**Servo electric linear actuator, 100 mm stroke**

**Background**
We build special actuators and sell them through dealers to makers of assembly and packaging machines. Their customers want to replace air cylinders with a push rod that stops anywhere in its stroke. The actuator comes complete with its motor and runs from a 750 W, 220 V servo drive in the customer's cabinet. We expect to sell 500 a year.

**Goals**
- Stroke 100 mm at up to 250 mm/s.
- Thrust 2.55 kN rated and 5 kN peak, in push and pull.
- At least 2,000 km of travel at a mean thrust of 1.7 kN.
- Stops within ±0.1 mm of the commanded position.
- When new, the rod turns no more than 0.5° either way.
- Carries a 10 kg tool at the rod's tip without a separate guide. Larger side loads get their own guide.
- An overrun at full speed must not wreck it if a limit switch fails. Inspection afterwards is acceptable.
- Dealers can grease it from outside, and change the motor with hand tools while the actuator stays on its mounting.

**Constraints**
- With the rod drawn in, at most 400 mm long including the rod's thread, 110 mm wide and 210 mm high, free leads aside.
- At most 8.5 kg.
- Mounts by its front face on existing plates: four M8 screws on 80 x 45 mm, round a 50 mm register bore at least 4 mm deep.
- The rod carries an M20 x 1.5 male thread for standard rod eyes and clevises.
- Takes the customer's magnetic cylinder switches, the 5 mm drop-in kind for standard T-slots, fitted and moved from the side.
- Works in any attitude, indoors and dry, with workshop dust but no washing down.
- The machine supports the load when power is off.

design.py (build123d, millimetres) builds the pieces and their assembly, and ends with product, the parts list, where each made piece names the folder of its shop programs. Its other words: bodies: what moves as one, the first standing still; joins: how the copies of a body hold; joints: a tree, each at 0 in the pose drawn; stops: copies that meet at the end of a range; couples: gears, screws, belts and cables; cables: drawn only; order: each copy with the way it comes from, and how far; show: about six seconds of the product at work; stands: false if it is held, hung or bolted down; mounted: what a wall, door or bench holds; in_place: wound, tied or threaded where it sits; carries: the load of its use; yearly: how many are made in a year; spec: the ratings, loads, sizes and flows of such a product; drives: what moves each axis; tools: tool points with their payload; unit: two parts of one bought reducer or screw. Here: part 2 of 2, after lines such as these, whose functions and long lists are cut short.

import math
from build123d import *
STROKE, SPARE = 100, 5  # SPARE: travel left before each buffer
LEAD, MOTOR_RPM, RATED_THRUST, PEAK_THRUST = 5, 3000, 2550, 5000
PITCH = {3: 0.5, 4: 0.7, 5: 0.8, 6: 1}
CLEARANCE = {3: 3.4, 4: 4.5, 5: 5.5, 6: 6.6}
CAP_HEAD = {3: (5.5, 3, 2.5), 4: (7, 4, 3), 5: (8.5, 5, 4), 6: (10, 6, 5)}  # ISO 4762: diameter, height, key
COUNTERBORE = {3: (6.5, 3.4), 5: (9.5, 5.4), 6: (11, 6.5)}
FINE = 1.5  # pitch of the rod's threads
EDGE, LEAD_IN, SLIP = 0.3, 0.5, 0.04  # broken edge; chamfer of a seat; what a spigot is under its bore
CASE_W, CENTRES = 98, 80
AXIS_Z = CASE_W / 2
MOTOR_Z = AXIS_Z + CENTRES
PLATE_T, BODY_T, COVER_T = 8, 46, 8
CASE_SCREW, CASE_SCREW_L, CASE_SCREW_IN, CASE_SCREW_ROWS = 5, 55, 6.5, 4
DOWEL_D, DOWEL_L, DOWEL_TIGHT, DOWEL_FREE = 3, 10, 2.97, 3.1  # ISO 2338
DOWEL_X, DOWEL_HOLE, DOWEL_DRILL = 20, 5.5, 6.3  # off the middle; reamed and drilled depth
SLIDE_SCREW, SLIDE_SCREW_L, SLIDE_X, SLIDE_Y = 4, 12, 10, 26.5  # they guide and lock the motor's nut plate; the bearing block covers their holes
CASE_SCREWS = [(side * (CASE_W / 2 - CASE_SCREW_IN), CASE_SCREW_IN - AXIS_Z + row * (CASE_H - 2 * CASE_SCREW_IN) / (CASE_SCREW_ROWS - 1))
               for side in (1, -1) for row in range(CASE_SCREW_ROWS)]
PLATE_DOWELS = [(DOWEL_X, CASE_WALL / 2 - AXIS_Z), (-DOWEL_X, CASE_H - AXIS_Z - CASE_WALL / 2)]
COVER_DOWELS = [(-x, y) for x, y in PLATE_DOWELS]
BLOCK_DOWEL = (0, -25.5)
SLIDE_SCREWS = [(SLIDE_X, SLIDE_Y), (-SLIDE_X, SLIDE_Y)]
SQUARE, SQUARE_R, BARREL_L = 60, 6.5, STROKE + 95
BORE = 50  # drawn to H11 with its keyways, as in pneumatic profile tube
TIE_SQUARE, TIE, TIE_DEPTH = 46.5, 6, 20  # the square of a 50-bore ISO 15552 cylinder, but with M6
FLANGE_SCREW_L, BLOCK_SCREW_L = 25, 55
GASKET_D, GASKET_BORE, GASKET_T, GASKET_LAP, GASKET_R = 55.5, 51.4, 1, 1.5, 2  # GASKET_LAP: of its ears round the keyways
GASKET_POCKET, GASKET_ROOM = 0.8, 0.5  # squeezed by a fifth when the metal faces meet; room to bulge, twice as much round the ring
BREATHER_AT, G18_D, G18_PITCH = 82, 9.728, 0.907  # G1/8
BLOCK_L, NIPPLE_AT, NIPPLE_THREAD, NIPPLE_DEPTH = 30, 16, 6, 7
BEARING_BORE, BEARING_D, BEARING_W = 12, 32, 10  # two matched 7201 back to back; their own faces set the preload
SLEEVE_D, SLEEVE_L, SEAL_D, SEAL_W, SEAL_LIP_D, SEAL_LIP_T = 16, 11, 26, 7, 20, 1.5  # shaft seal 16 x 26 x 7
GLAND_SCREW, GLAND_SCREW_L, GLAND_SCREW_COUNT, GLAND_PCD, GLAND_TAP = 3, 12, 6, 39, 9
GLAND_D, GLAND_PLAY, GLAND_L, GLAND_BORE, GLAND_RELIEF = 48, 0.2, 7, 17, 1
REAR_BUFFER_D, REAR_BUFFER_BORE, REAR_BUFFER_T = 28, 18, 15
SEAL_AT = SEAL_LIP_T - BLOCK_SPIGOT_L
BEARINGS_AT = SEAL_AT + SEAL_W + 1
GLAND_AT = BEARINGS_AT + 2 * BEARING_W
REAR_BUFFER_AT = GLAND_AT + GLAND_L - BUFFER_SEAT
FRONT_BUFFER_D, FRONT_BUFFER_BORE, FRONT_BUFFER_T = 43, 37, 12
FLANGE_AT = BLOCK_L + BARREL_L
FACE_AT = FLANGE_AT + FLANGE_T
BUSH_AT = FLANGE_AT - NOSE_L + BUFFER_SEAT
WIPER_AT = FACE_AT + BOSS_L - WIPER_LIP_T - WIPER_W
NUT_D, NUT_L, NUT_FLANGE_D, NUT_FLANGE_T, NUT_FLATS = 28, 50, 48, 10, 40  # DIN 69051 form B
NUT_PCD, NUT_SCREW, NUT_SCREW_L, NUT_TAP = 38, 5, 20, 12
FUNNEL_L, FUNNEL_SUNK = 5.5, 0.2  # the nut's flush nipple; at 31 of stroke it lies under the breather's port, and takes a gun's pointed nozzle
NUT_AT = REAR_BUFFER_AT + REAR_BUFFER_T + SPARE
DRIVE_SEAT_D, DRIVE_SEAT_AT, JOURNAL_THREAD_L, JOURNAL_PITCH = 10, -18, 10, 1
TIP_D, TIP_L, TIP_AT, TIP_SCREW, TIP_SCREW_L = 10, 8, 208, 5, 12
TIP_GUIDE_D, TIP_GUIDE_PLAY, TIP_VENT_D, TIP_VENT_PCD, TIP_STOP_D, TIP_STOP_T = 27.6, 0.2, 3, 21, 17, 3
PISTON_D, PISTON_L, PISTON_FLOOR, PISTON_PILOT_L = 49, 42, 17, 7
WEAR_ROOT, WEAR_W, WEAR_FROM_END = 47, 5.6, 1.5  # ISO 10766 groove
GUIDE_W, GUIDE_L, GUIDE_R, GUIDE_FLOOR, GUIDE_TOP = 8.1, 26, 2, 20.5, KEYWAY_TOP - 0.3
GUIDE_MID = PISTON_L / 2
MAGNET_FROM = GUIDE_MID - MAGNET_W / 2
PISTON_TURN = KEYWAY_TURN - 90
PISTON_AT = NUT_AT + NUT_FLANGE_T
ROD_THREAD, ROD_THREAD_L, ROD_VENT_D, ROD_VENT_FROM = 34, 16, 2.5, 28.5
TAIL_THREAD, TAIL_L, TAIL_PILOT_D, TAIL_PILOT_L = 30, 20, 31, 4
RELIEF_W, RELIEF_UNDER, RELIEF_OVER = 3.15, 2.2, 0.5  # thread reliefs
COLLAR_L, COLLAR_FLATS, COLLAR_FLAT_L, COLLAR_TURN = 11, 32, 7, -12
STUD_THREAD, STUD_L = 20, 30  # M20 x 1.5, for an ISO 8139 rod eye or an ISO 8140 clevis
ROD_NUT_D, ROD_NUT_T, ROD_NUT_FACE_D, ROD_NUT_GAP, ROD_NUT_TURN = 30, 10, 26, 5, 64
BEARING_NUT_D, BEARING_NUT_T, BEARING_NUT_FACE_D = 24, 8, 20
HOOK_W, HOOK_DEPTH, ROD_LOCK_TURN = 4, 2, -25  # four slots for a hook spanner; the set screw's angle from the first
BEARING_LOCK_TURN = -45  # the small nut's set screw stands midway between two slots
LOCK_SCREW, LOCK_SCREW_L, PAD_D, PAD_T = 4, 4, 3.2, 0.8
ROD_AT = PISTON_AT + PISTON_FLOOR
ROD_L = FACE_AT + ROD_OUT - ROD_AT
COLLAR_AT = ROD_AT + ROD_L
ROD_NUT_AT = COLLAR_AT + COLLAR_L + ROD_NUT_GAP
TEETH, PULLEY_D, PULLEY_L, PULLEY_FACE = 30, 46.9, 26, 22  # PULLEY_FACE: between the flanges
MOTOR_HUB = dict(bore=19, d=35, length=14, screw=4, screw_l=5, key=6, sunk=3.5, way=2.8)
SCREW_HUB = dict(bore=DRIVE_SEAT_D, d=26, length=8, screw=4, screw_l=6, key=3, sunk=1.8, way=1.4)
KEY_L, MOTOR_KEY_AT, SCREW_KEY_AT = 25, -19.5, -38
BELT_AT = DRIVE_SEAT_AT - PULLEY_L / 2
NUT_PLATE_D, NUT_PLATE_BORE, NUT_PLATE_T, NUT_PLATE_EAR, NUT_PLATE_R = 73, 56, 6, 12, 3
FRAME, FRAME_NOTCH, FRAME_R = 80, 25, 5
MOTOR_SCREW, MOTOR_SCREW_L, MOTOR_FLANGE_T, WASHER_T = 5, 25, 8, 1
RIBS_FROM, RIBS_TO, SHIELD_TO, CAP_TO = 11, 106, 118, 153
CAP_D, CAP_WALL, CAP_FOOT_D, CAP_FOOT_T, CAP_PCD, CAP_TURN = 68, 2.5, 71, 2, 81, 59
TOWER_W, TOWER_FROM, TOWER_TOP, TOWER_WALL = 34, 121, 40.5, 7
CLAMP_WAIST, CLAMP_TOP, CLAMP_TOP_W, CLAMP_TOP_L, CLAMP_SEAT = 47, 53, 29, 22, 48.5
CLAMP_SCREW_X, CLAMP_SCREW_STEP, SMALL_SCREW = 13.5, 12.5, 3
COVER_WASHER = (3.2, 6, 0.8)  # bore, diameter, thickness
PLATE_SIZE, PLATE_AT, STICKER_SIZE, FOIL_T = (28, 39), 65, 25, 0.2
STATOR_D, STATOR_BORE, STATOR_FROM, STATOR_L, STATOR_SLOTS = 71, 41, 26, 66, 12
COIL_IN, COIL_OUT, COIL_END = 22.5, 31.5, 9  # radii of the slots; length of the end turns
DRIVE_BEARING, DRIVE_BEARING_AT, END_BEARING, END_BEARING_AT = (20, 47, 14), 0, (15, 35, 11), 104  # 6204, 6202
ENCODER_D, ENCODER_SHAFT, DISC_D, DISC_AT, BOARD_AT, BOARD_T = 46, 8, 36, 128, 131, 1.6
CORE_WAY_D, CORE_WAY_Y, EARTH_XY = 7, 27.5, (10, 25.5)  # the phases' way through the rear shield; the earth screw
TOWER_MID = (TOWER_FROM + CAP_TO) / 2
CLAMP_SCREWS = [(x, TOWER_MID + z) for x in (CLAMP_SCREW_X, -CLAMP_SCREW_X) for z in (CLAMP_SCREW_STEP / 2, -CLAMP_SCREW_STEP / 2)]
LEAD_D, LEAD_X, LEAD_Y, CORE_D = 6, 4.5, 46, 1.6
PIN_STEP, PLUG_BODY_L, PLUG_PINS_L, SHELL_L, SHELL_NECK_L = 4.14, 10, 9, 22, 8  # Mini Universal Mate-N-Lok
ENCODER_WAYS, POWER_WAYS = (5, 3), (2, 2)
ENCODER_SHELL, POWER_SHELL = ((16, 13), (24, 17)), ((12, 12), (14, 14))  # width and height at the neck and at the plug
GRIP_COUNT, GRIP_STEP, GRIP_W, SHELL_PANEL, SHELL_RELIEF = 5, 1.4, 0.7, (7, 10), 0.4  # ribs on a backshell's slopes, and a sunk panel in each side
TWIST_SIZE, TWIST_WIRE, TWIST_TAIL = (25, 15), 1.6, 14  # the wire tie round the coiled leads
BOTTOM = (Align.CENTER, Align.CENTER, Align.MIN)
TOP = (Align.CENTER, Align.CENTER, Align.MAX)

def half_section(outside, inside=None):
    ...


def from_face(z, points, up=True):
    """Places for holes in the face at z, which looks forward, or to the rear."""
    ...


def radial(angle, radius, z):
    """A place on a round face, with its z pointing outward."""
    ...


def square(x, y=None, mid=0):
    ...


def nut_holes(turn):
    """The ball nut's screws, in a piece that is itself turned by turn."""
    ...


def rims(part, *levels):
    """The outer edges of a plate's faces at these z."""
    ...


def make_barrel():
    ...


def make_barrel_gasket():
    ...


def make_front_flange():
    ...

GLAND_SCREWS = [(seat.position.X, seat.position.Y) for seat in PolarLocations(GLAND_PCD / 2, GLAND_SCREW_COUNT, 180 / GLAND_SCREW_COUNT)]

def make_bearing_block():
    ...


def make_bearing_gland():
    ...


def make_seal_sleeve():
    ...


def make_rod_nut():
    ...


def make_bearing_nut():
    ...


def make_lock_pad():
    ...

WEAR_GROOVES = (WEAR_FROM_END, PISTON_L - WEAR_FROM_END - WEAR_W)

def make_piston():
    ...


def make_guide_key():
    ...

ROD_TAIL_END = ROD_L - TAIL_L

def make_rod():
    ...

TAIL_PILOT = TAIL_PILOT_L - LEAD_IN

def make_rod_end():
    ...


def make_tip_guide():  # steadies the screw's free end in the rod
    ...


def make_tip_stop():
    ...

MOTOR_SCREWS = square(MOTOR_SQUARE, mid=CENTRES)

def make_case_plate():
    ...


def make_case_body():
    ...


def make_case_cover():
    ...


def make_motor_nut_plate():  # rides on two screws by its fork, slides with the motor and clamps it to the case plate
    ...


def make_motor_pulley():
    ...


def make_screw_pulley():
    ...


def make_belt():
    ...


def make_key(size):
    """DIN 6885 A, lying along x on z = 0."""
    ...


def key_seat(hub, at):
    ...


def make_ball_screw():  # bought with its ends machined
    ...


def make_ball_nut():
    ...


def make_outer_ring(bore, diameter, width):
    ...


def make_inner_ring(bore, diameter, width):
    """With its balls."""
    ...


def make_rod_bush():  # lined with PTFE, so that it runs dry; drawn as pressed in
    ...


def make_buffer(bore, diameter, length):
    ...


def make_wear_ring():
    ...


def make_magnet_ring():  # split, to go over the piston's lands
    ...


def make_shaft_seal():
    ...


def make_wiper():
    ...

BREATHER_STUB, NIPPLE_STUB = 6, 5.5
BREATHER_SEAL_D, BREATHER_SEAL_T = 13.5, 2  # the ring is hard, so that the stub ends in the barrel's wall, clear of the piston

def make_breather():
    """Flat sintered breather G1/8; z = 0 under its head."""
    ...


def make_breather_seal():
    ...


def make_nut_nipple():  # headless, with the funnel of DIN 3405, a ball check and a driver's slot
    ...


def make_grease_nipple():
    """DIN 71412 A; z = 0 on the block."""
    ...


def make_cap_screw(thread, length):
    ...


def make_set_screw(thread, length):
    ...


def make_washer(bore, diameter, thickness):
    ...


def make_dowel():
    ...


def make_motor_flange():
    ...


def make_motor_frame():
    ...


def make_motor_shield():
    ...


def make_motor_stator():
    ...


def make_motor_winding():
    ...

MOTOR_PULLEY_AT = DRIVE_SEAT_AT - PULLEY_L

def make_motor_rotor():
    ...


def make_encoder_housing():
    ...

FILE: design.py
def make_encoder_disc():  # 2500 lines
    with BuildPart() as disc:
        revolve(half_section([(14, DISC_AT - 6), (14, DISC_AT), (DISC_D, DISC_AT), (DISC_D, DISC_AT + 1)], [(ENCODER_SHAFT, DISC_AT - 6), (ENCODER_SHAFT, DISC_AT + 1)]), Axis.Z)
    return disc.part


SOCKET_Y, SOCKET_H = 12, 5


def make_encoder_board():
    with BuildPart() as board:
        with Locations((0, 0, BOARD_AT)):
            Cylinder(ENCODER_D / 2, BOARD_T, align=BOTTOM)
        with Locations((0, -DISC_D / 2 + 3, BOARD_AT)):
            Box(7, 5, 1.2, align=TOP)
        with Locations((0, 0, BOARD_AT + BOARD_T)):
            with Locations((0, SOCKET_Y)):  # socket of the lead
                Box(20, 6, SOCKET_H, align=BOTTOM)
            with Locations((-11, -3), (11, -3)):  # line drivers
                Box(4, 10, 1.6, align=BOTTOM)
            with Locations((0, -10)):  # comparator
                Box(7, 7, 1.2, align=BOTTOM)
    return board.part


def upright(y):
    """A level plane on the motor's tower; its y runs toward the belt case."""
    return Plane((0, y, TOWER_MID), (1, 0, 0), (0, 1, 0))


def make_encoder_cover():
    tower_l = CAP_TO - TOWER_FROM
    with BuildPart() as cover:
        with BuildSketch(Plane.XY.offset(TOWER_FROM)) as keyhole:
            Circle(CAP_D / 2)
            Rectangle(TOWER_W, TOWER_TOP, align=(Align.CENTER, Align.MIN))
            fillet([v for v in keyhole.vertices() if 0 < v.Y < TOWER_TOP - 1 and abs(v.X) < TOWER_W], 1.5)
        extrude(amount=tower_l)
        chamfer([edge for edge in rims(cover, CAP_TO) if edge.center().Y < TOWER_TOP - 1], LEAD_IN)
        revolve(half_section([(CAP_FOOT_D, SHIELD_TO), (CAP_FOOT_D, SHIELD_TO + CAP_FOOT_T), (CAP_D - 1, TOWER_FROM)]), Axis.Z)
        with BuildSketch(Plane.XY.offset(SHIELD_TO)):
            with PolarLocations(0, 2, CAP_TURN, 180):
                SlotCenterToCenter(CAP_PCD, 6.5)
            with PolarLocations(CAP_PCD / 2, 4, CAP_TURN):
                Circle(CLEARANCE[SMALL_SCREW] / 2, mode=Mode.SUBTRACT)
        extrude(amount=CAP_FOOT_T)
        with Locations((0, 0, SHIELD_TO)):
            Cylinder(CAP_D / 2 - CAP_WALL, CAP_TO - SHIELD_TO - CAP_WALL, align=BOTTOM, mode=Mode.SUBTRACT)
        with BuildSketch(upright(TOWER_TOP)):
            RectangleRounded(TOWER_W - 2 * TOWER_WALL, tower_l - 2 * CAP_WALL - 1, 2)
        extrude(amount=-TOWER_TOP, mode=Mode.SUBTRACT)
        with Locations(*[Location((x, TOWER_TOP, z), (-90, 0, 0)) for x, z in CLAMP_SCREWS]):
            Hole(SMALL_SCREW / 2, 6)
    return cover.part


def make_cable_clamp():
    tower_l = CAP_TO - TOWER_FROM
    with BuildPart() as clamp:
        with BuildSketch(upright(TOWER_TOP)):
            RectangleRounded(TOWER_W, tower_l, 0.8)
        extrude(amount=CLAMP_WAIST - TOWER_TOP)
        chamfer(clamp.faces().sort_by(Axis.Y)[0].edges(), EDGE)
        with BuildSketch(upright(CLAMP_WAIST)):
            RectangleRounded(TOWER_W, tower_l, 0.8)
        with BuildSketch(upright(CLAMP_TOP)):
            RectangleRounded(CLAMP_TOP_W, CLAMP_TOP_L, 0.8)
        loft()
        with Locations(Location((0, TOWER_TOP, TOWER_MID + 2), (-90, 0, 0))):
            Box(TOWER_W - 2 * TOWER_WALL, tower_l - 14, 9.5, align=BOTTOM, mode=Mode.SUBTRACT)
        with Locations((LEAD_X, LEAD_Y, TOWER_FROM), (-LEAD_X, LEAD_Y, TOWER_FROM)):
            Hole(LEAD_D / 2, tower_l / 2)
        with Locations(*[Location((x, CLAMP_TOP, z), (-90, 0, 0)) for x, z in CLAMP_SCREWS]):
            CounterBoreHole(CLEARANCE[SMALL_SCREW] / 2, 3.3, CLAMP_TOP - CLAMP_SEAT)
    return clamp.part


def make_foil(width, length):
    with BuildPart() as foil:
        with BuildSketch():
            RectangleRounded(width, length, 2)
        extrude(amount=FOIL_T)
    return foil.part


# ---- Bought with the motor: plugs. z = 0 where the lead enters the backshell

def make_plug(columns, rows):
    width, height = columns * PIN_STEP + 2, rows * PIN_STEP + 2
    with BuildPart() as plug:
        with Locations((0, 0, SHELL_L)):
            Box(width, height, PLUG_BODY_L, align=BOTTOM)
        with BuildSketch(Plane.XY.offset(SHELL_L + PLUG_BODY_L)):
            with GridLocations(PIN_STEP, PIN_STEP, columns, rows):
                RectangleRounded(PIN_STEP + 0.2, PIN_STEP + 0.2, 1)
                Circle(1.2, mode=Mode.SUBTRACT)
        extrude(amount=PLUG_PINS_L)
        with BuildSketch(Plane.YZ):  # latch, which also keys the plug
            with Locations((height / 2, SHELL_L)):
                Polygon((0, 7), (1.2, 7), (1.2, 2), (2.4, 2), (2.4, 15), (0.4, 15), (0.4, 13.5), (1.2, 13), (1.2, 9), (0, 9), align=None)
        extrude(amount=2, both=True)
    return plug.part


def shell_body(neck, mouth, under=0):
    with BuildPart() as body:
        for z, size in ((0, neck), (SHELL_NECK_L, neck), (SHELL_L - 6, mouth), (SHELL_L, mouth)):
            with BuildSketch(Plane.XY.offset(z)):
                RectangleRounded(size[0] - 2 * under, size[1] - 2 * under, 1.2)
        loft(ruled=True)
    return body.part


def make_backshell(neck, mouth):
    outside, core = shell_body(neck, mouth), shell_body(neck, mouth, SHELL_RELIEF)
    with BuildPart() as shell:
        add(outside)
        with Locations(*[(0, 0, SHELL_NECK_L + (k + 1) * GRIP_STEP) for k in range(GRIP_COUNT)]):
            Box(neck[0] - 4, mouth[1] + 1, GRIP_W, mode=Mode.SUBTRACT)
        with Locations((0, 0, SHELL_L - 2)):
            Box(mouth[0] + 1, *SHELL_PANEL, align=TOP, mode=Mode.SUBTRACT)
        add(core)
        Hole(LEAD_D / 2)
        with Locations(*shell_screws(neck)):
            Hole(1.9, 1.2)
    return shell.part


def shell_screws(neck):
    across = (neck[0] / 2 - 3, 3 - neck[0] / 2) if neck[0] > 12 else (0,)
    return [Location((x, neck[1] / 2, SHELL_NECK_L / 2), (-90, 0, 0)) for x in across]


def make_shell_screw():
    with BuildPart() as screw:
        with Locations((0, 0, -1.2)):
            Cylinder(1.8, 1.7, align=BOTTOM)
        fillet(rims(screw, 0.5), 0.8)
        with PolarLocations(0, 2, 0, 180):
            Box(2, 0.5, 1.2, mode=Mode.SUBTRACT)
    return screw.part


# ---- Places

def on_rod(at, turn=0):
    return Pos(0, -at, AXIS_Z) * Rot(90, 0, 0) * Rot(0, 0, turn)


def on_motor(at=0):
    return Pos(0, 0, CENTRES) * on_rod(at)


def aimed(origin, heading, rise, roll):
    """A place with its z level and turned by heading from +x, then raised, and its y up, then rolled."""
    return Pos(*origin) * Rot(0, 0, heading + 90) * Rot(90 - rise, 0, 0) * Rot(0, 0, roll)


FLIP = Rot(180, 0, 0)
CASE_BODY_AT = -PLATE_T - BODY_T
CASE_COVER_AT = CASE_BODY_AT - COVER_T
BEARING_NUT_AT = BEARINGS_AT - SLEEVE_L - BEARING_NUT_T
MOTOR_PULLEY, SCREW_PULLEY = on_motor(MOTOR_PULLEY_AT), on_rod(DRIVE_SEAT_AT) * FLIP
GUIDE_SEATS = [on_rod(PISTON_AT, PISTON_TURN) * radial(angle, GUIDE_FLOOR, GUIDE_MID) for angle in (90, 270)]
LOCKS = (on_rod(BEARING_NUT_AT, 90 - BEARING_LOCK_TURN) * radial(BEARING_LOCK_TURN, BEARING_BORE / 2, BEARING_NUT_T / 2),
         on_rod(ROD_NUT_AT, ROD_NUT_TURN) * radial(ROD_LOCK_TURN, STUD_THREAD / 2, ROD_NUT_T / 2))
ENCODER_PLUG, POWER_PLUG, LEAD_TIE = aimed((30, -45, 186.5), 38, 8, 0), aimed((37.5, -51.5, 172), 30, -4, 24), aimed((6.5, -52.5, 178.5), 48, 0, 0)


def hub_screws(hub):
    """One set screw bears on the key, one on the shaft."""
    seats = ((0, hub["bore"] / 2 - hub["sunk"] + hub["key"]), (90, hub["bore"] / 2))
    return [radial(angle, r + hub["screw_l"], PULLEY_L + hub["length"] / 2) for angle, r in seats]


if __name__ == "__main__":
    outer_ring, inner_ring = make_outer_ring(BEARING_BORE, BEARING_D, BEARING_W), make_inner_ring(BEARING_BORE, BEARING_D, BEARING_W)
    flange_screw, block_screw = make_cap_screw(TIE, FLANGE_SCREW_L), make_cap_screw(TIE, BLOCK_SCREW_L)
    case_screw, motor_screw = make_cap_screw(CASE_SCREW, CASE_SCREW_L), make_cap_screw(MOTOR_SCREW, MOTOR_SCREW_L)
    gland_screw, nut_screw = make_cap_screw(GLAND_SCREW, GLAND_SCREW_L), make_cap_screw(NUT_SCREW, NUT_SCREW_L)
    cover_screw, clamp_screw, shell_screw = make_cap_screw(SMALL_SCREW, 8), make_cap_screw(SMALL_SCREW, 12), make_shell_screw()
    lock_screw, lock_pad = make_set_screw(LOCK_SCREW, LOCK_SCREW_L), make_lock_pad()
    motor_hub_screw, screw_hub_screw = (make_set_screw(hub["screw"], hub["screw_l"]) for hub in (MOTOR_HUB, SCREW_HUB))
    washer, cover_washer, slide_screw = make_washer(5.3, 10, WASHER_T), make_washer(*COVER_WASHER), make_cap_screw(SLIDE_SCREW, SLIDE_SCREW_L)
    dowel, gasket, wear_ring, guide_key = make_dowel(), make_barrel_gasket(), make_wear_ring(), make_guide_key()
    bearing_seats = (on_rod(BEARINGS_AT), on_rod(GLAND_AT - BEARING_W))
    assembly = Compound(children=[
        on_rod(FLANGE_AT) * make_front_flange(),  # Front flange-1
        on_rod(BLOCK_L) * make_barrel(),  # Barrel-1
        on_rod(0) * make_bearing_block(),  # Bearing block-1
        on_rod(GLAND_AT) * make_bearing_gland(),  # Bearing gland-1
        on_rod(-PLATE_T) * make_case_plate(),  # Case plate-1
        on_rod(CASE_BODY_AT) * make_case_body(),  # Case body-1
        on_rod(CASE_COVER_AT) * make_case_cover(),  # Case cover-1
        on_motor(-PLATE_T - NUT_PLATE_T) * make_motor_nut_plate(),  # Motor nut plate-1
        on_rod(BUSH_AT) * make_rod_bush(),  # Rod bush-1
        on_rod(WIPER_AT) * make_wiper(),  # Wiper-1
        on_rod(BUSH_AT - FRONT_BUFFER_T) * make_buffer(FRONT_BUFFER_BORE, FRONT_BUFFER_D, FRONT_BUFFER_T),  # Front buffer-1
        on_rod(REAR_BUFFER_AT) * make_buffer(REAR_BUFFER_BORE, REAR_BUFFER_D, REAR_BUFFER_T),  # Rear buffer-1
        *[on_rod(at) * gasket for at in (BLOCK_L - GASKET_POCKET, FLANGE_AT + GASKET_POCKET - GASKET_T)],  # Barrel gasket
        on_rod(SEAL_AT) * make_shaft_seal(),  # Shaft seal-1
        *[seat * outer_ring for seat in bearing_seats],  # Thrust bearing outer
        *[seat * inner_ring for seat in bearing_seats],  # Thrust bearing inner
        on_rod(BEARINGS_AT - SLEEVE_L) * make_seal_sleeve(),  # Seal sleeve-1
        on_rod(BEARING_NUT_AT, 90 - BEARING_LOCK_TURN) * make_bearing_nut(),  # Bearing nut-1
        on_rod(0) * make_ball_screw(),  # Ball screw-1
        on_rod(TIP_AT + TIP_GUIDE_PLAY / 2) * make_tip_guide(),  # Tip guide-1
        on_rod(TIP_AT + TIP_L) * make_tip_stop(),  # Tip stop-1
        on_rod(TIP_AT + TIP_L + TIP_STOP_T) * make_cap_screw(TIP_SCREW, TIP_SCREW_L),  # Tip screw-1
        on_rod(NUT_AT) * make_ball_nut(),  # Ball nut-1
        on_rod(NUT_AT) * radial(0, NUT_FLANGE_D / 2 - FUNNEL_SUNK, NUT_FLANGE_T / 2) * make_nut_nipple(),  # Nut nipple-1
        on_rod(PISTON_AT, PISTON_TURN) * make_piston(),  # Piston-1
        *[on_rod(PISTON_AT + start + WEAR_W / 2) * wear_ring for start in WEAR_GROOVES],  # Wear ring
        on_rod(PISTON_AT + MAGNET_FROM + 0.05) * make_magnet_ring(),  # Magnet ring-1
        *[seat * guide_key for seat in GUIDE_SEATS],  # Guide key
        on_rod(ROD_AT) * make_rod(),  # Rod-1
        on_rod(COLLAR_AT, COLLAR_TURN) * make_rod_end(),  # Rod end-1
        on_rod(ROD_NUT_AT, ROD_NUT_TURN) * make_rod_nut(),  # Rod nut-1
        *[seat * lock_pad for seat in LOCKS],  # Lock pad
        *[seat * Pos(0, 0, PAD_T + LOCK_SCREW_L) * lock_screw for seat in LOCKS],  # Lock screw
        MOTOR_PULLEY * make_motor_pulley(),  # Motor pulley-1
        SCREW_PULLEY * make_screw_pulley(),  # Screw pulley-1
        *[MOTOR_PULLEY * seat * motor_hub_screw for seat in hub_screws(MOTOR_HUB)],  # Motor hub screw
        *[SCREW_PULLEY * seat * screw_hub_screw for seat in hub_screws(SCREW_HUB)],  # Screw hub screw
        on_motor() * key_seat(MOTOR_HUB, MOTOR_KEY_AT) * make_key(MOTOR_HUB["key"]),  # Motor key-1
        on_rod(0) * key_seat(SCREW_HUB, SCREW_KEY_AT) * make_key(SCREW_HUB["key"]),  # Screw key-1
        on_rod(BELT_AT) * make_belt(),  # Belt-1
        on_rod(0) * radial(0, SQUARE / 2 + BREATHER_SEAL_T, BREATHER_AT) * make_breather(),  # Breather-1
        on_rod(0) * radial(0, SQUARE / 2, BREATHER_AT) * make_breather_seal(),  # Breather seal-1
        on_rod(0) * radial(0, SQUARE / 2, NIPPLE_AT) * make_grease_nipple(),  # Grease nipple-1
        *[on_rod(0) * seat * flange_screw for seat in from_face(FACE_AT - COUNTERBORE[TIE][1], square(TIE_SQUARE))],  # Flange screw
        *[on_rod(0) * seat * block_screw for seat in from_face(-PLATE_T, square(TIE_SQUARE), up=False)],  # Block screw
        *[on_rod(GLAND_AT) * seat * gland_screw for seat in from_face(GLAND_L - COUNTERBORE[GLAND_SCREW][1], GLAND_SCREWS)],  # Gland screw
        *[on_rod(0) * seat * nut_screw for seat in from_face(NUT_AT, nut_holes(0), up=False)],  # Nut screw
        *[on_rod(CASE_COVER_AT) * seat * case_screw for seat in from_face(COUNTERBORE[CASE_SCREW][1], CASE_SCREWS, up=False)],  # Case screw
        *[on_rod(0) * seat * washer for seat in from_face(MOTOR_FLANGE_T, MOTOR_SCREWS)],  # Motor washer
        *[on_rod(0) * seat * motor_screw for seat in from_face(MOTOR_FLANGE_T + WASHER_T, MOTOR_SCREWS)],  # Motor screw
        *[on_rod(0) * seat * slide_screw for seat in from_face(-PLATE_T - NUT_PLATE_T, SLIDE_SCREWS, up=False)],  # Slide screw
        on_rod(DOWEL_HOLE - DOWEL_L) * Pos(*BLOCK_DOWEL) * dowel,  # Dowel-1
        *[on_rod(-PLATE_T - DOWEL_HOLE) * Pos(*xy) * dowel for xy in PLATE_DOWELS],  # Dowel
        *[on_rod(CASE_BODY_AT + DOWEL_HOLE - DOWEL_L) * Pos(*xy) * dowel for xy in COVER_DOWELS],  # Dowel
        on_motor() * make_motor_flange(),  # Motor flange-1
        on_motor() * make_motor_frame(),  # Motor frame-1
        on_motor() * make_motor_shield(),  # Motor shield-1
        on_motor() * make_motor_stator(),  # Motor stator-1
        on_motor() * make_motor_winding(),  # Motor winding-1
        on_motor() * make_motor_rotor(),  # Motor rotor-1
        on_motor(DRIVE_BEARING_AT) * make_outer_ring(*DRIVE_BEARING),  # Drive bearing outer-1
        on_motor(DRIVE_BEARING_AT) * make_inner_ring(*DRIVE_BEARING),  # Drive bearing inner-1
        on_motor(END_BEARING_AT) * make_outer_ring(*END_BEARING),  # End bearing outer-1
        on_motor(END_BEARING_AT) * make_inner_ring(*END_BEARING),  # End bearing inner-1
        on_motor() * make_encoder_housing(),  # Encoder housing-1
        on_motor() * make_encoder_disc(),  # Encoder disc-1
        on_motor() * make_encoder_board(),  # Encoder board-1
        on_motor() * make_encoder_cover(),  # Encoder cover-1
        on_motor() * make_cable_clamp(),  # Cable clamp-1
        *[on_motor(SHIELD_TO + CAP_FOOT_T) * seat * cover_washer for seat in PolarLocations(CAP_PCD / 2, 4, CAP_TURN)],  # Cover washer
        *[on_motor(SHIELD_TO + CAP_FOOT_T + COVER_WASHER[2]) * seat * cover_screw for seat in PolarLocations(CAP_PCD / 2, 4, CAP_TURN)],  # Cover screw
        *[on_motor() * Location((x, CLAMP_SEAT, z), (-90, 0, 0)) * clamp_screw for x, z in CLAMP_SCREWS],  # Clamp screw
        on_motor(SHIELD_TO) * Pos(*EARTH_XY) * cover_screw,  # Earth screw-1
        Pos(0, -PLATE_AT, MOTOR_Z + FRAME / 2) * make_foil(*PLATE_SIZE),  # Rating plate-1
        on_motor(CAP_TO) * make_foil(STICKER_SIZE, STICKER_SIZE),  # Warning plate-1
        ENCODER_PLUG * make_plug(*ENCODER_WAYS),  # Encoder plug-1
        ENCODER_PLUG * make_backshell(*ENCODER_SHELL),  # Encoder backshell-1
        POWER_PLUG * make_plug(*POWER_WAYS),  # Power plug-1
        POWER_PLUG * make_backshell(*POWER_SHELL),  # Power backshell-1
        *[plug * seat * shell_screw for plug, shell in ((ENCODER_PLUG, ENCODER_SHELL), (POWER_PLUG, POWER_SHELL)) for seat in shell_screws(shell[0])],  # Backshell screw
    ])


def copies(name, count, first=1):
    return [f"{name}-{k}" for k in range(first, first + count)]


def thread(male, d, pitch, start, end):
    return {"male": male, "d": d, "pitch": pitch, "from": list(start), "to": list(end)}


def axial(male, d, pitch, z0, z1, points=((0, 0),)):
    return [thread(male, d, pitch, (x, y, z0), (x, y, z1)) for x, y in points]


def cross(d, pitch, angle, outer, inner, z):
    return [thread(False, d, pitch, radial(angle, outer, z).position, radial(angle, inner, z).position)]


def hub_threads(hub):
    return [t for angle, r in ((0, hub["bore"] / 2 + hub["way"]), (90, hub["bore"] / 2))
            for t in cross(hub["screw"], PITCH[hub["screw"]], angle, hub["d"] / 2, r, PULLEY_L + hub["length"] / 2)]


def made(folder, material, finish, **more):
    return {"folder": folder, "material": material, "finish": finish, **more}


def bought(name, material, finish, grams, **more):
    return {"bought": name, "material": material, "finish": finish, "grams": grams, **more}


def lead(d, finish, points):
    """A cable on the frame through these points, each with the way that it runs there."""
    ways = [(Vector(points[min(k + 1, len(points) - 1)]) - Vector(points[max(k - 1, 0)])).normalized() for k in range(len(points))]
    return {"d": d, "finish": finish, "through": [["frame", list(p), list(way)] for p, way in zip(points, ways)]}


def along(place, *heights):
    return [tuple((place * Pos(0, 0, z)).position) for z in heights]


ALUMINIUM, BLACK, MOTOR_BLACK = "aluminium 6061-T6", "black anodised", "#1b1b1d paint"
MOTOR = "AC servo motor 80ST-M02430, 220 V 750 W 2.39 N m 3000 rpm, with 2500-line encoder and leads"
BALL_SCREW = "ball screw SFU1605-4 C7 with machined ends"
THRUST_BEARING = "angular contact ball bearing 7201 B, 12x32x10, universally matched for light preload"
BREATHER = "sintered brass breather G1/8 with black polyamide sealing ring"
FORWARD, REARWARD, UP, RIGHT = [0, -1, 0], [0, 1, 0], [0, 0, 1], [1, 0, 0]
TIP = [0, -(COLLAR_AT + COLLAR_L + STUD_L), AXIS_Z]
MOTOR_TURNING = ["Motor rotor-1", "Drive bearing inner-1", "End bearing inner-1", "Encoder disc-1"]
MOTOR_STANDING = ["Motor flange-1", "Motor frame-1", "Motor shield-1", "Motor stator-1", "Motor winding-1", "Drive bearing outer-1", "End bearing outer-1",
                  "Encoder housing-1", "Encoder board-1", "Encoder cover-1", "Cable clamp-1", *copies("Cover screw", 4), *copies("Clamp screw", 4),
                  *copies("Cover washer", 4), "Earth screw-1", "Rating plate-1", "Warning plate-1"]
LEAD_ENDS = ["Encoder plug-1", "Encoder backshell-1", "Power plug-1", "Power backshell-1", *copies("Backshell screw", 3)]
LEAD_Z, JACKET_END = MOTOR_Z + LEAD_Y, -130
ENCODER_LEAD = [(-LEAD_X, JACKET_END, LEAD_Z), (-LEAD_X, -SHIELD_TO, LEAD_Z), (-5, -97, 178), (-7, -70, 177.5), (6, -51, 181), (21.5, -33.5, 181),
                (40, -11.5, 187), (32.5, 14, 189.5), (9, 17.5, 188), (-4.5, -1, 186.5), (6, -32, 186), (0.5, -48, 181.5), (-20.5, -58.5, 173.5),
                (-37.5, -74.5, 173.5), (-36.5, -94.5, 182), (-19.5, -101.5, 191.5), (-3, -90, 193.5), (3, -64.5, 185), (11.5, -54.5, 182.5),
                *along(ENCODER_PLUG, -2, SHELL_L)]
POWER_LEAD = [(LEAD_X, JACKET_END, LEAD_Z), (LEAD_X, -SHIELD_TO, LEAD_Z), (1.5, -90.5, 173), (0.5, -66.5, 173.5), (8, -54.5, 175.5), (36, -38, 175),
              (39.5, -13.5, 179.5), (26, 0, 183.5), (7, -2, 183), (-2.5, -16.5, 179.5), (1.5, -44, 175.5), (-8, -61, 172.5), (-28.5, -81.5, 174),
              (-26, -102.5, 181), (-7.5, -108, 189), (7.5, -94, 190), (7, -68, 181.5), (16, -56.5, 176), *along(POWER_PLUG, -2, SHELL_L)]
ENCODER_CORES = [(-LEAD_X, JACKET_END, LEAD_Z), (-LEAD_X, -137, LEAD_Z - 3), (-LEAD_X, -140, LEAD_Z - 11), (-LEAD_X, -136, MOTOR_Z + 23),
                 (-LEAD_X, -135, MOTOR_Z + SOCKET_Y + 3)]


def phase_core(x, y):
    """From the lead's jacket down the tower and through the rear shield to the winding."""
    return [(LEAD_X + x, JACKET_END, LEAD_Z + y), (LEAD_X + x, -138 - y, LEAD_Z - 3 + y), (2 + x, -140 - y, LEAD_Z - 11), (x, -131, MOTOR_Z + CORE_WAY_Y - y),
            (x, -SHIELD_TO, MOTOR_Z + CORE_WAY_Y - y), (x, -(STATOR_FROM + STATOR_L + COIL_END), MOTOR_Z + CORE_WAY_Y - y)]


def twist_tie():
    """Once round the leads, with its twisted end lying along them."""
    (x, y), corner = (size / 2 for size in TWIST_SIZE), 4
    quarter = [(x - corner, y), (x, y - corner)]
    half = [*quarter, *[(a, -b) for a, b in quarter[::-1]]]
    turn = [(0, y, 0), *[(side * a, side * b, 0) for side in (1, -1) for a, b in half], (0, y + 1, -1), (0, y + 1.5, -5), (0, y + 1.5, -TWIST_TAIL)]
    return [tuple((LEAD_TIE * Pos(*point)).position) for point in turn]


PHASES = (("red plastic", -1.7, 1), ("yellow plastic", 0, 1), ("blue plastic", -0.9, -0.5))
EARTH_CORE = [(LEAD_X + 1.7, JACKET_END, LEAD_Z), (LEAD_X + 2, -138, LEAD_Z - 4), (LEAD_X + 3, -139, LEAD_Z - 13), (EARTH_XY[0], -131, MOTOR_Z + EARTH_XY[1]),
              (EARTH_XY[0], -SHIELD_TO - CAP_HEAD[SMALL_SCREW][1], MOTOR_Z + EARTH_XY[1])]


def put(names, way, travel):
    return {"put": [names] if isinstance(names, str) else names, "from": list(way), "travel": travel}


def outward(place):
    return list(Plane(place).z_dir)


def washered_screw(k):
    name = f"motor screw {k}"
    return [{"group": name, "steps": [put(f"Motor screw-{k}", UP, 20), put(f"Motor washer-{k}", REARWARD, 30)]}, put("@" + name, FORWARD, 135)]


def hub_steps(name, wheel, hub):
    return [put(f"{name}-{k + 1}", outward(wheel * seat), 15) for k, seat in enumerate(hub_screws(hub))]


product = {
    "name": "Fold-back servo electric cylinder, size 60, stroke 100",
    "yearly": 500,
    "pieces": {
        "Front flange": made("front_flange", ALUMINIUM, BLACK),
        "Barrel": made("barrel", "aluminium 6063-T6", "anodised aluminium", threads=cross(G18_D, G18_PITCH, 0, SQUARE / 2, BORE / 2, BREATHER_AT - BLOCK_L)),
        "Bearing block": made("bearing_block", ALUMINIUM, BLACK),
        "Bearing gland": made("bearing_gland", ALUMINIUM, "aluminium"),
        "Case plate": made("case_plate", ALUMINIUM, BLACK),
        "Case body": made("case_body", ALUMINIUM, BLACK),
        "Case cover": made("case_cover", ALUMINIUM, BLACK),
        "Motor nut plate": made("motor_nut_plate", "mild steel S235", "zinc steel"),
        "Barrel gasket": made("barrel_gasket", "rubber NBR", "black rubber"),
        "Seal sleeve": made("seal_sleeve", "steel C45", "steel"),
        "Bearing nut": made("bearing_nut", "steel C45", "blackened steel", threads=axial(False, BEARING_BORE, JOURNAL_PITCH, 0, BEARING_NUT_T)),
        "Tip guide": made("tip_guide", "acetal (POM)", "white plastic"),
        "Tip stop": made("tip_stop", "steel C45", "blackened steel"),
        "Piston": made("piston", ALUMINIUM, "aluminium", threads=axial(False, ROD_THREAD, FINE, PISTON_FLOOR + RELIEF_W, PISTON_L - PISTON_PILOT_L)),
        "Guide key": made("guide_key", "acetal (POM)", "white plastic"),
        "Rod": made("rod", "steel C45", "chrome", threads=axial(True, ROD_THREAD, FINE, 0, ROD_THREAD_L) + axial(False, TAIL_THREAD, FINE, ROD_TAIL_END, ROD_L - TAIL_PILOT_L)),
        "Rod end": made("rod_end", "stainless steel 303", "stainless steel", threads=axial(True, TAIL_THREAD, FINE, -TAIL_L, -TAIL_PILOT - RELIEF_W)
                        + axial(True, STUD_THREAD, FINE, COLLAR_L + RELIEF_W, COLLAR_L + STUD_L)),
        "Rod nut": made("rod_nut", "steel C45", "blackened steel", threads=axial(False, STUD_THREAD, FINE, 0, ROD_NUT_T)),

        "Lock pad": made("lock_pad", "brass C360", "brass"),
        "Motor pulley": bought("timing pulley 30 T5 for a 20 mm belt, anodised, with flanges, bore 19 H7, keyway, 2 x M4", "aluminium", "anodised aluminium", 120,
                               threads=hub_threads(MOTOR_HUB)),
        "Screw pulley": bought("timing pulley 30 T5 for a 20 mm belt, anodised, without flanges, bore 10 H7, keyway, 2 x M4", "aluminium", "anodised aluminium", 120,
                               threads=hub_threads(SCREW_HUB)),
        "Rod bush": bought("PTFE-lined wrapped bronze bush ISO 3547 35x39x20", "bronze", "bronze", 40),
        "Ball screw": bought(BALL_SCREW, "steel", "steel", 320, threads=axial(True, BEARING_BORE, JOURNAL_PITCH, DRIVE_SEAT_AT, DRIVE_SEAT_AT + JOURNAL_THREAD_L)
                             + axial(False, TIP_SCREW, PITCH[TIP_SCREW], TIP_AT + TIP_L, TIP_AT + TIP_L - TIP_SCREW_L)),
        "Ball nut": bought(BALL_SCREW, "steel", "steel", 220,
                           threads=cross(NIPPLE_THREAD, PITCH[NIPPLE_THREAD], 0, NUT_FLANGE_D / 2, NUT_FLANGE_D / 2 - NIPPLE_DEPTH, NUT_FLANGE_T / 2)),
        "Nut nipple": bought("flush funnel-type grease nipple M6, slotted, taper thread", "steel", "zinc steel", 1,
                             threads=axial(True, NIPPLE_THREAD, PITCH[NIPPLE_THREAD], 0, -FUNNEL_L)),
        "Thrust bearing outer": bought(THRUST_BEARING, "steel", "steel", 20),
        "Thrust bearing inner": bought(THRUST_BEARING, "steel", "steel", 17),
        "Belt": bought("polyurethane toothed belt 20 T5/310, steel cords", "TPU", "light grey plastic", 14),
        "Wiper": bought("rod wiper DHS 35x43x5/6.5", "TPU", "black rubber", 3),
        "Shaft seal": bought("radial shaft seal 16x26x7", "rubber NBR", "black rubber", 4),
        "Front buffer": bought("polyurethane buffer ring 43x37x12, 95 Shore A", "TPU", "#d9c56a plastic", 5),
        "Rear buffer": bought("polyurethane buffer ring 28x18x15, 95 Shore A", "TPU", "#d9c56a plastic", 6),
        "Wear ring": bought("PTFE piston guide band 5.4x1.5 for a 50 bore", "PTFE", "#6b4f35 plastic", 3, flexible=True),
        "Magnet ring": bought("split rubber-bonded piston magnet ring for a 50 bore", "rubber NBR", "dark grey plastic", 6),
        "Breather": bought(BREATHER, "brass", "brass", 6, threads=axial(True, G18_D, G18_PITCH, 0, -BREATHER_STUB)),
        "Breather seal": bought(BREATHER, "PA6", "black plastic", 0.2),
        "Grease nipple": bought("grease nipple DIN 71412 A M6", "brass", "brass", 3, threads=axial(True, NIPPLE_THREAD, PITCH[NIPPLE_THREAD], 0, -NIPPLE_STUB)),
        "Motor key": bought("parallel key DIN 6885 A 6x6x25", "steel", "steel", 7),
        "Screw key": bought("parallel key DIN 6885 A 3x3x25", "steel", "steel", 2),
        "Dowel": {"bought": f"ISO2338 {DOWEL_D}x{DOWEL_L}"},
        "Motor washer": {"bought": f"ISO7089 M{MOTOR_SCREW}", "finish": "blackened steel"},
        **{name: {"bought": f"{standard} M{d}x{length}", "finish": "blackened steel"} for name, standard, d, length in (
            ("Flange screw", "ISO4762", TIE, FLANGE_SCREW_L), ("Block screw", "ISO4762", TIE, BLOCK_SCREW_L), ("Case screw", "ISO4762", CASE_SCREW, CASE_SCREW_L),
            ("Motor screw", "ISO4762", MOTOR_SCREW, MOTOR_SCREW_L), ("Gland screw", "ISO4762", GLAND_SCREW, GLAND_SCREW_L),
            ("Nut screw", "ISO4762", NUT_SCREW, NUT_SCREW_L), ("Tip screw", "ISO4762", TIP_SCREW, TIP_SCREW_L), ("Lock screw", "ISO4026", LOCK_SCREW, LOCK_SCREW_L),
            ("Slide screw", "ISO4762", SLIDE_SCREW, SLIDE_SCREW_L),
            ("Motor hub screw", "ISO4026", MOTOR_HUB["screw"], MOTOR_HUB["screw_l"]), ("Screw hub screw", "ISO4026", SCREW_HUB["screw"], SCREW_HUB["screw_l"]))},
        "Motor flange": bought(MOTOR, "aluminium", MOTOR_BLACK, 150),
        "Motor frame": bought(MOTOR, "aluminium", MOTOR_BLACK, 320),
        "Motor shield": bought(MOTOR, "aluminium", MOTOR_BLACK, 170),
        "Motor stator": bought(MOTOR, "steel", "steel", 830),
        "Motor winding": bought(MOTOR, "copper", "copper", 370),
        "Motor rotor": bought(MOTOR, "steel", "steel", 720),
        "Drive bearing outer": bought(MOTOR, "steel", "steel", 58),
        "Drive bearing inner": bought(MOTOR, "steel", "steel", 48),
        "End bearing outer": bought(MOTOR, "steel", "steel", 25),
        "End bearing inner": bought(MOTOR, "steel", "steel", 20),
        "Encoder housing": bought(MOTOR, "aluminium", "aluminium", 22),
        "Encoder disc": bought(MOTOR, "glass", "chrome", 4),
        "Encoder board": bought(MOTOR, "FR4", "green plastic", 7),
        "Encoder cover": bought(MOTOR, "aluminium", MOTOR_BLACK, 85),
        "Cable clamp": bought(MOTOR, "aluminium", MOTOR_BLACK, 22),
        "Cover screw": bought(MOTOR, "steel", "stainless steel", 1),
        "Cover washer": bought(MOTOR, "steel", "stainless steel", 0.1),
        "Earth screw": bought(MOTOR, "steel", "stainless steel", 1),
        "Clamp screw": bought(MOTOR, "steel", "stainless steel", 1),
        "Rating plate": bought(MOTOR, "aluminium", "aluminium", 0.5),
        "Warning plate": bought(MOTOR, "PET", "white plastic", 0.2),
        "Encoder plug": bought(MOTOR, "PA6", "white plastic", 7),
        "Encoder backshell": bought(MOTOR, "PA6", "black plastic", 6),
        "Power plug": bought(MOTOR, "PA6", "white plastic", 3),
        "Power backshell": bought(MOTOR, "PA6", "black plastic", 3),
        "Backshell screw": bought(MOTOR, "steel", "stainless steel", 0.1),
    },
    "bodies": {
        "frame": ["Front flange-1"],
        "rod": ["Ball nut-1", "Nut nipple-1", "Piston-1", *copies("Nut screw", 6), *copies("Wear ring", 2), "Magnet ring-1", *copies("Guide key", 2),
                "Rod-1", "Rod end-1", "Rod nut-1", "Lock pad-2", "Lock screw-2"],
        # The tip guide floats on its journal, and the bearings' balls go round at less than half speed
        "screw": ["Ball screw-1", *copies("Thrust bearing inner", 2), "Seal sleeve-1", "Bearing nut-1", "Lock pad-1", "Lock screw-1",
                  "Tip guide-1", "Tip stop-1", "Tip screw-1", "Screw key-1", "Screw pulley-1", *copies("Screw hub screw", 2)],
        "rotor": [*MOTOR_TURNING, "Motor key-1", "Motor pulley-1", *copies("Motor hub screw", 2)],
    },
    "joins": [
        ["Rod bush-1", "Front flange-1", "press"], ["Shaft seal-1", "Bearing block-1", "press"], ["Dowel-1", "Bearing block-1", "press"],
        ["Front buffer-1", "Front flange-1", "press"], ["Rear buffer-1", "Bearing gland-1", "press"],  # past the lips of their seats
        # The threads carry the thrust; locking compound holds them, as it holds the gland, nut, tip and hub screws
        ["Rod-1", "Piston-1", "glue"], ["Rod end-1", "Rod-1", "glue"],
        *[[pin, "Case body-1", "press"] for pin in copies("Dowel", 4, 2)],
    ],
    "joints": [
        # The working stroke is 0 to 100; the range runs on to the buffers.
        {"name": "stroke", "type": "slide", "on": "frame", "moves": "rod", "at": [0, -FACE_AT, AXIS_Z], "axis": FORWARD, "range": [-SPARE, STROKE + SPARE]},
        {"name": "screw", "type": "hinge", "on": "frame", "moves": "screw", "at": [0, -NIPPLE_AT, AXIS_Z], "axis": REARWARD},
        {"name": "motor", "type": "hinge", "on": "frame", "moves": "rotor", "at": [0, 0, MOTOR_Z], "axis": REARWARD},
    ],
    "stops": [{"joint": "stroke", "at": -SPARE, "between": ["Ball nut-1", "Rear buffer-1"]},
              {"joint": "stroke", "at": STROKE + SPARE, "between": ["Piston-1", "Front buffer-1"]}],
    "couples": [{"follows": "screw", "drive": "stroke", "ratio": 360 / LEAD, "between": ["Ball screw-1", "Ball nut-1"], "unit": True},
                {"follows": "motor", "drive": "screw", "between": ["Motor pulley-1", "Screw pulley-1"], "belt": "Belt-1"}],
    # Rated: 2.39 N m x 2 pi x 0.85 / 5 mm. Peak: the drive's torque limit of 4.7 N m, two thirds of what the motor can give.
    "drives": [{"joint": "stroke", "by": ["Motor stator-1", "Motor rotor-1"], "rated": RATED_THRUST, "peak": PEAK_THRUST, "speed": MOTOR_RPM * LEAD / 60, "brake": False}],
    "tools": [{"on": "Rod end-1", "at": TIP, "payload_kg": 10}],  # what the rod bears unguided, an estimate; its rated load is the thrust under "carries"
    # The servo drive stands in the buyer's cabinet, with its breaker, its overload trip and the stop button on its safe-torque-off input.
    # Power rail: 220 V three-phase from the drive, 3 A rated and limited to 6 A; 4-way plug, power lead 4 x 0.75 mm2, U V W to the winding, earth to its screw.
    # Encoder rail: 5 V, 0.2 A from the drive; 15-way plug, screened lead with 5 V, ground and the pairs A B Z U V W, to the socket on the encoder's board.
    # There is no brake and no fan; the buyer's home and limit switches drop into the barrel's T-slots from the side and answer to the magnet ring.
    "cables": [lead(LEAD_D, "black rubber", ENCODER_LEAD), lead(LEAD_D, "black rubber", POWER_LEAD), lead(3, "grey plastic", ENCODER_CORES),
               *[lead(CORE_D, colour, phase_core(x, y)) for colour, x, y in PHASES], lead(CORE_D, "green plastic", EARTH_CORE),
               lead(TWIST_WIRE, "black plastic", twist_tie())],
    "order": [
        put("Bearing block-1", UP, 80), put("Dowel-1", REARWARD, 15), put("Shaft seal-1", FORWARD, 40),
        put(["Thrust bearing outer-1", "Thrust bearing inner-1"], FORWARD, 35), put(["Thrust bearing outer-2", "Thrust bearing inner-2"], FORWARD, 25),
        {"group": "gland", "steps": [put("Bearing gland-1", UP, 60), put("Rear buffer-1", FORWARD, 10)]},
        put("@gland", FORWARD, 15), put(copies("Gland screw", GLAND_SCREW_COUNT), FORWARD, 20), put("Barrel gasket-1", FORWARD, 15),
        {"group": "spindle", "steps": [
            put(["Ball screw-1", "Ball nut-1"], UP, 60), put("Nut nipple-1", RIGHT, 10),
            {"group": "piston", "steps": [put("Piston-1", UP, 60), {"put": [*copies("Wear ring", 2), "Magnet ring-1"], "in_place": "opened"},
                                          *[put(f"Guide key-{k + 1}", outward(seat), 10) for k, seat in enumerate(GUIDE_SEATS)]]},
            put("@piston", FORWARD, 170), put(copies("Nut screw", 6), REARWARD, 25)]},
        put("@spindle", FORWARD, 100), put("Seal sleeve-1", REARWARD, 60), put("Bearing nut-1", REARWARD, 50),
        put("Lock pad-1", UP, 10), put("Lock screw-1", UP, 10),
        put("Tip guide-1", FORWARD, 15), put("Tip stop-1", FORWARD, 10), put("Tip screw-1", FORWARD, 15),
        # Rod and rod end are tightened between the collar's flats and the nut's, before the guide keys could feel the spanner.
        put("Rod-1", FORWARD, 160), put("Rod end-1", FORWARD, 25),
        put("Barrel-1", FORWARD, 275), put("Case plate-1", REARWARD, 60), put(copies("Block screw", 4), REARWARD, 60),
        {"group": "head", "steps": [put("Front flange-1", UP, 60), put("Rod bush-1", REARWARD, 30), put("Front buffer-1", REARWARD, 10),
                                    put("Wiper-1", FORWARD, 10), put("Barrel gasket-2", REARWARD, 25)]},
        put("@head", FORWARD, 95), put(copies("Flange screw", 4), FORWARD, 35),
        put("Rod nut-1", FORWARD, 30), put("Lock pad-2", outward(LOCKS[1]), 10), put("Lock screw-2", outward(LOCKS[1]), 10),
        # The slide screws go in first, a turn short of tight, so that the nut plate hangs on them by its fork when the motor comes.
        put(copies("Slide screw", 2), REARWARD, 15), put("Motor nut plate-1", UP, 15),
        put("Screw key-1", RIGHT, 10), put("Screw pulley-1", REARWARD, 40), *hub_steps("Screw hub screw", SCREW_PULLEY, SCREW_HUB),
        {"group": "motor", "steps": [put([*MOTOR_STANDING, *MOTOR_TURNING], UP, 120), put("Motor key-1", RIGHT, 10),
                                     put("Motor pulley-1", REARWARD, 40), *hub_steps("Motor hub screw", MOTOR_PULLEY, MOTOR_HUB)]},
        put("@motor", FORWARD, 50), *[step for k in range(1, 5) for step in washered_screw(k)],
        # With the motor at the bottom of its slots the endless belt goes straight on. The motor is then drawn up by a spring balance with 200 N;
        # the slide screws lock it from the belt's side, and its own screws are tightened last
        {"put": ["Belt-1"], "in_place": "wound"},
        {"group": "case", "steps": [put("Case body-1", UP, 60), put(copies("Dowel", 2, 2), FORWARD, 15), put(copies("Dowel", 2, 4), REARWARD, 15)]},
        put("@case", REARWARD, 60), put("Case cover-1", REARWARD, 15), put(copies("Case screw", 8), REARWARD, 65),
        put(["Breather-1", "Breather seal-1"], RIGHT, 15), put("Grease nipple-1", RIGHT, 15),
        put(LEAD_ENDS, UP, 40),  # the plugs come on the motor's leads, which are only coiled and tied here
    ],
    "show": [{"move": {"stroke": STROKE}, "seconds": 1.8}, {"move": {"stroke": 0.4 * STROKE}, "seconds": 1}, {"move": {"stroke": 0.8 * STROKE}, "seconds": 0.7},
             {"move": {"stroke": STROKE}, "seconds": 1}, {"move": {"stroke": 0}, "seconds": 1.5}],
    "carries": [{"on": ["Rod end-1"], "newtons": RATED_THRUST, "way": REARWARD}],
    "stands": False,
    "mounted": ["Front flange-1"],
    "spec": {
        "grams": 7300,
        "volts": 220, "watts": 750,
        "mates": [["Rod end-1", f"M{STUD_THREAD}x{FINE}"]],
        "loads": [{"on": "Rod end-1", "newtons": PEAK_THRUST, "way": way, "at": TIP} for way in (FORWARD, REARWARD)],
    },
}
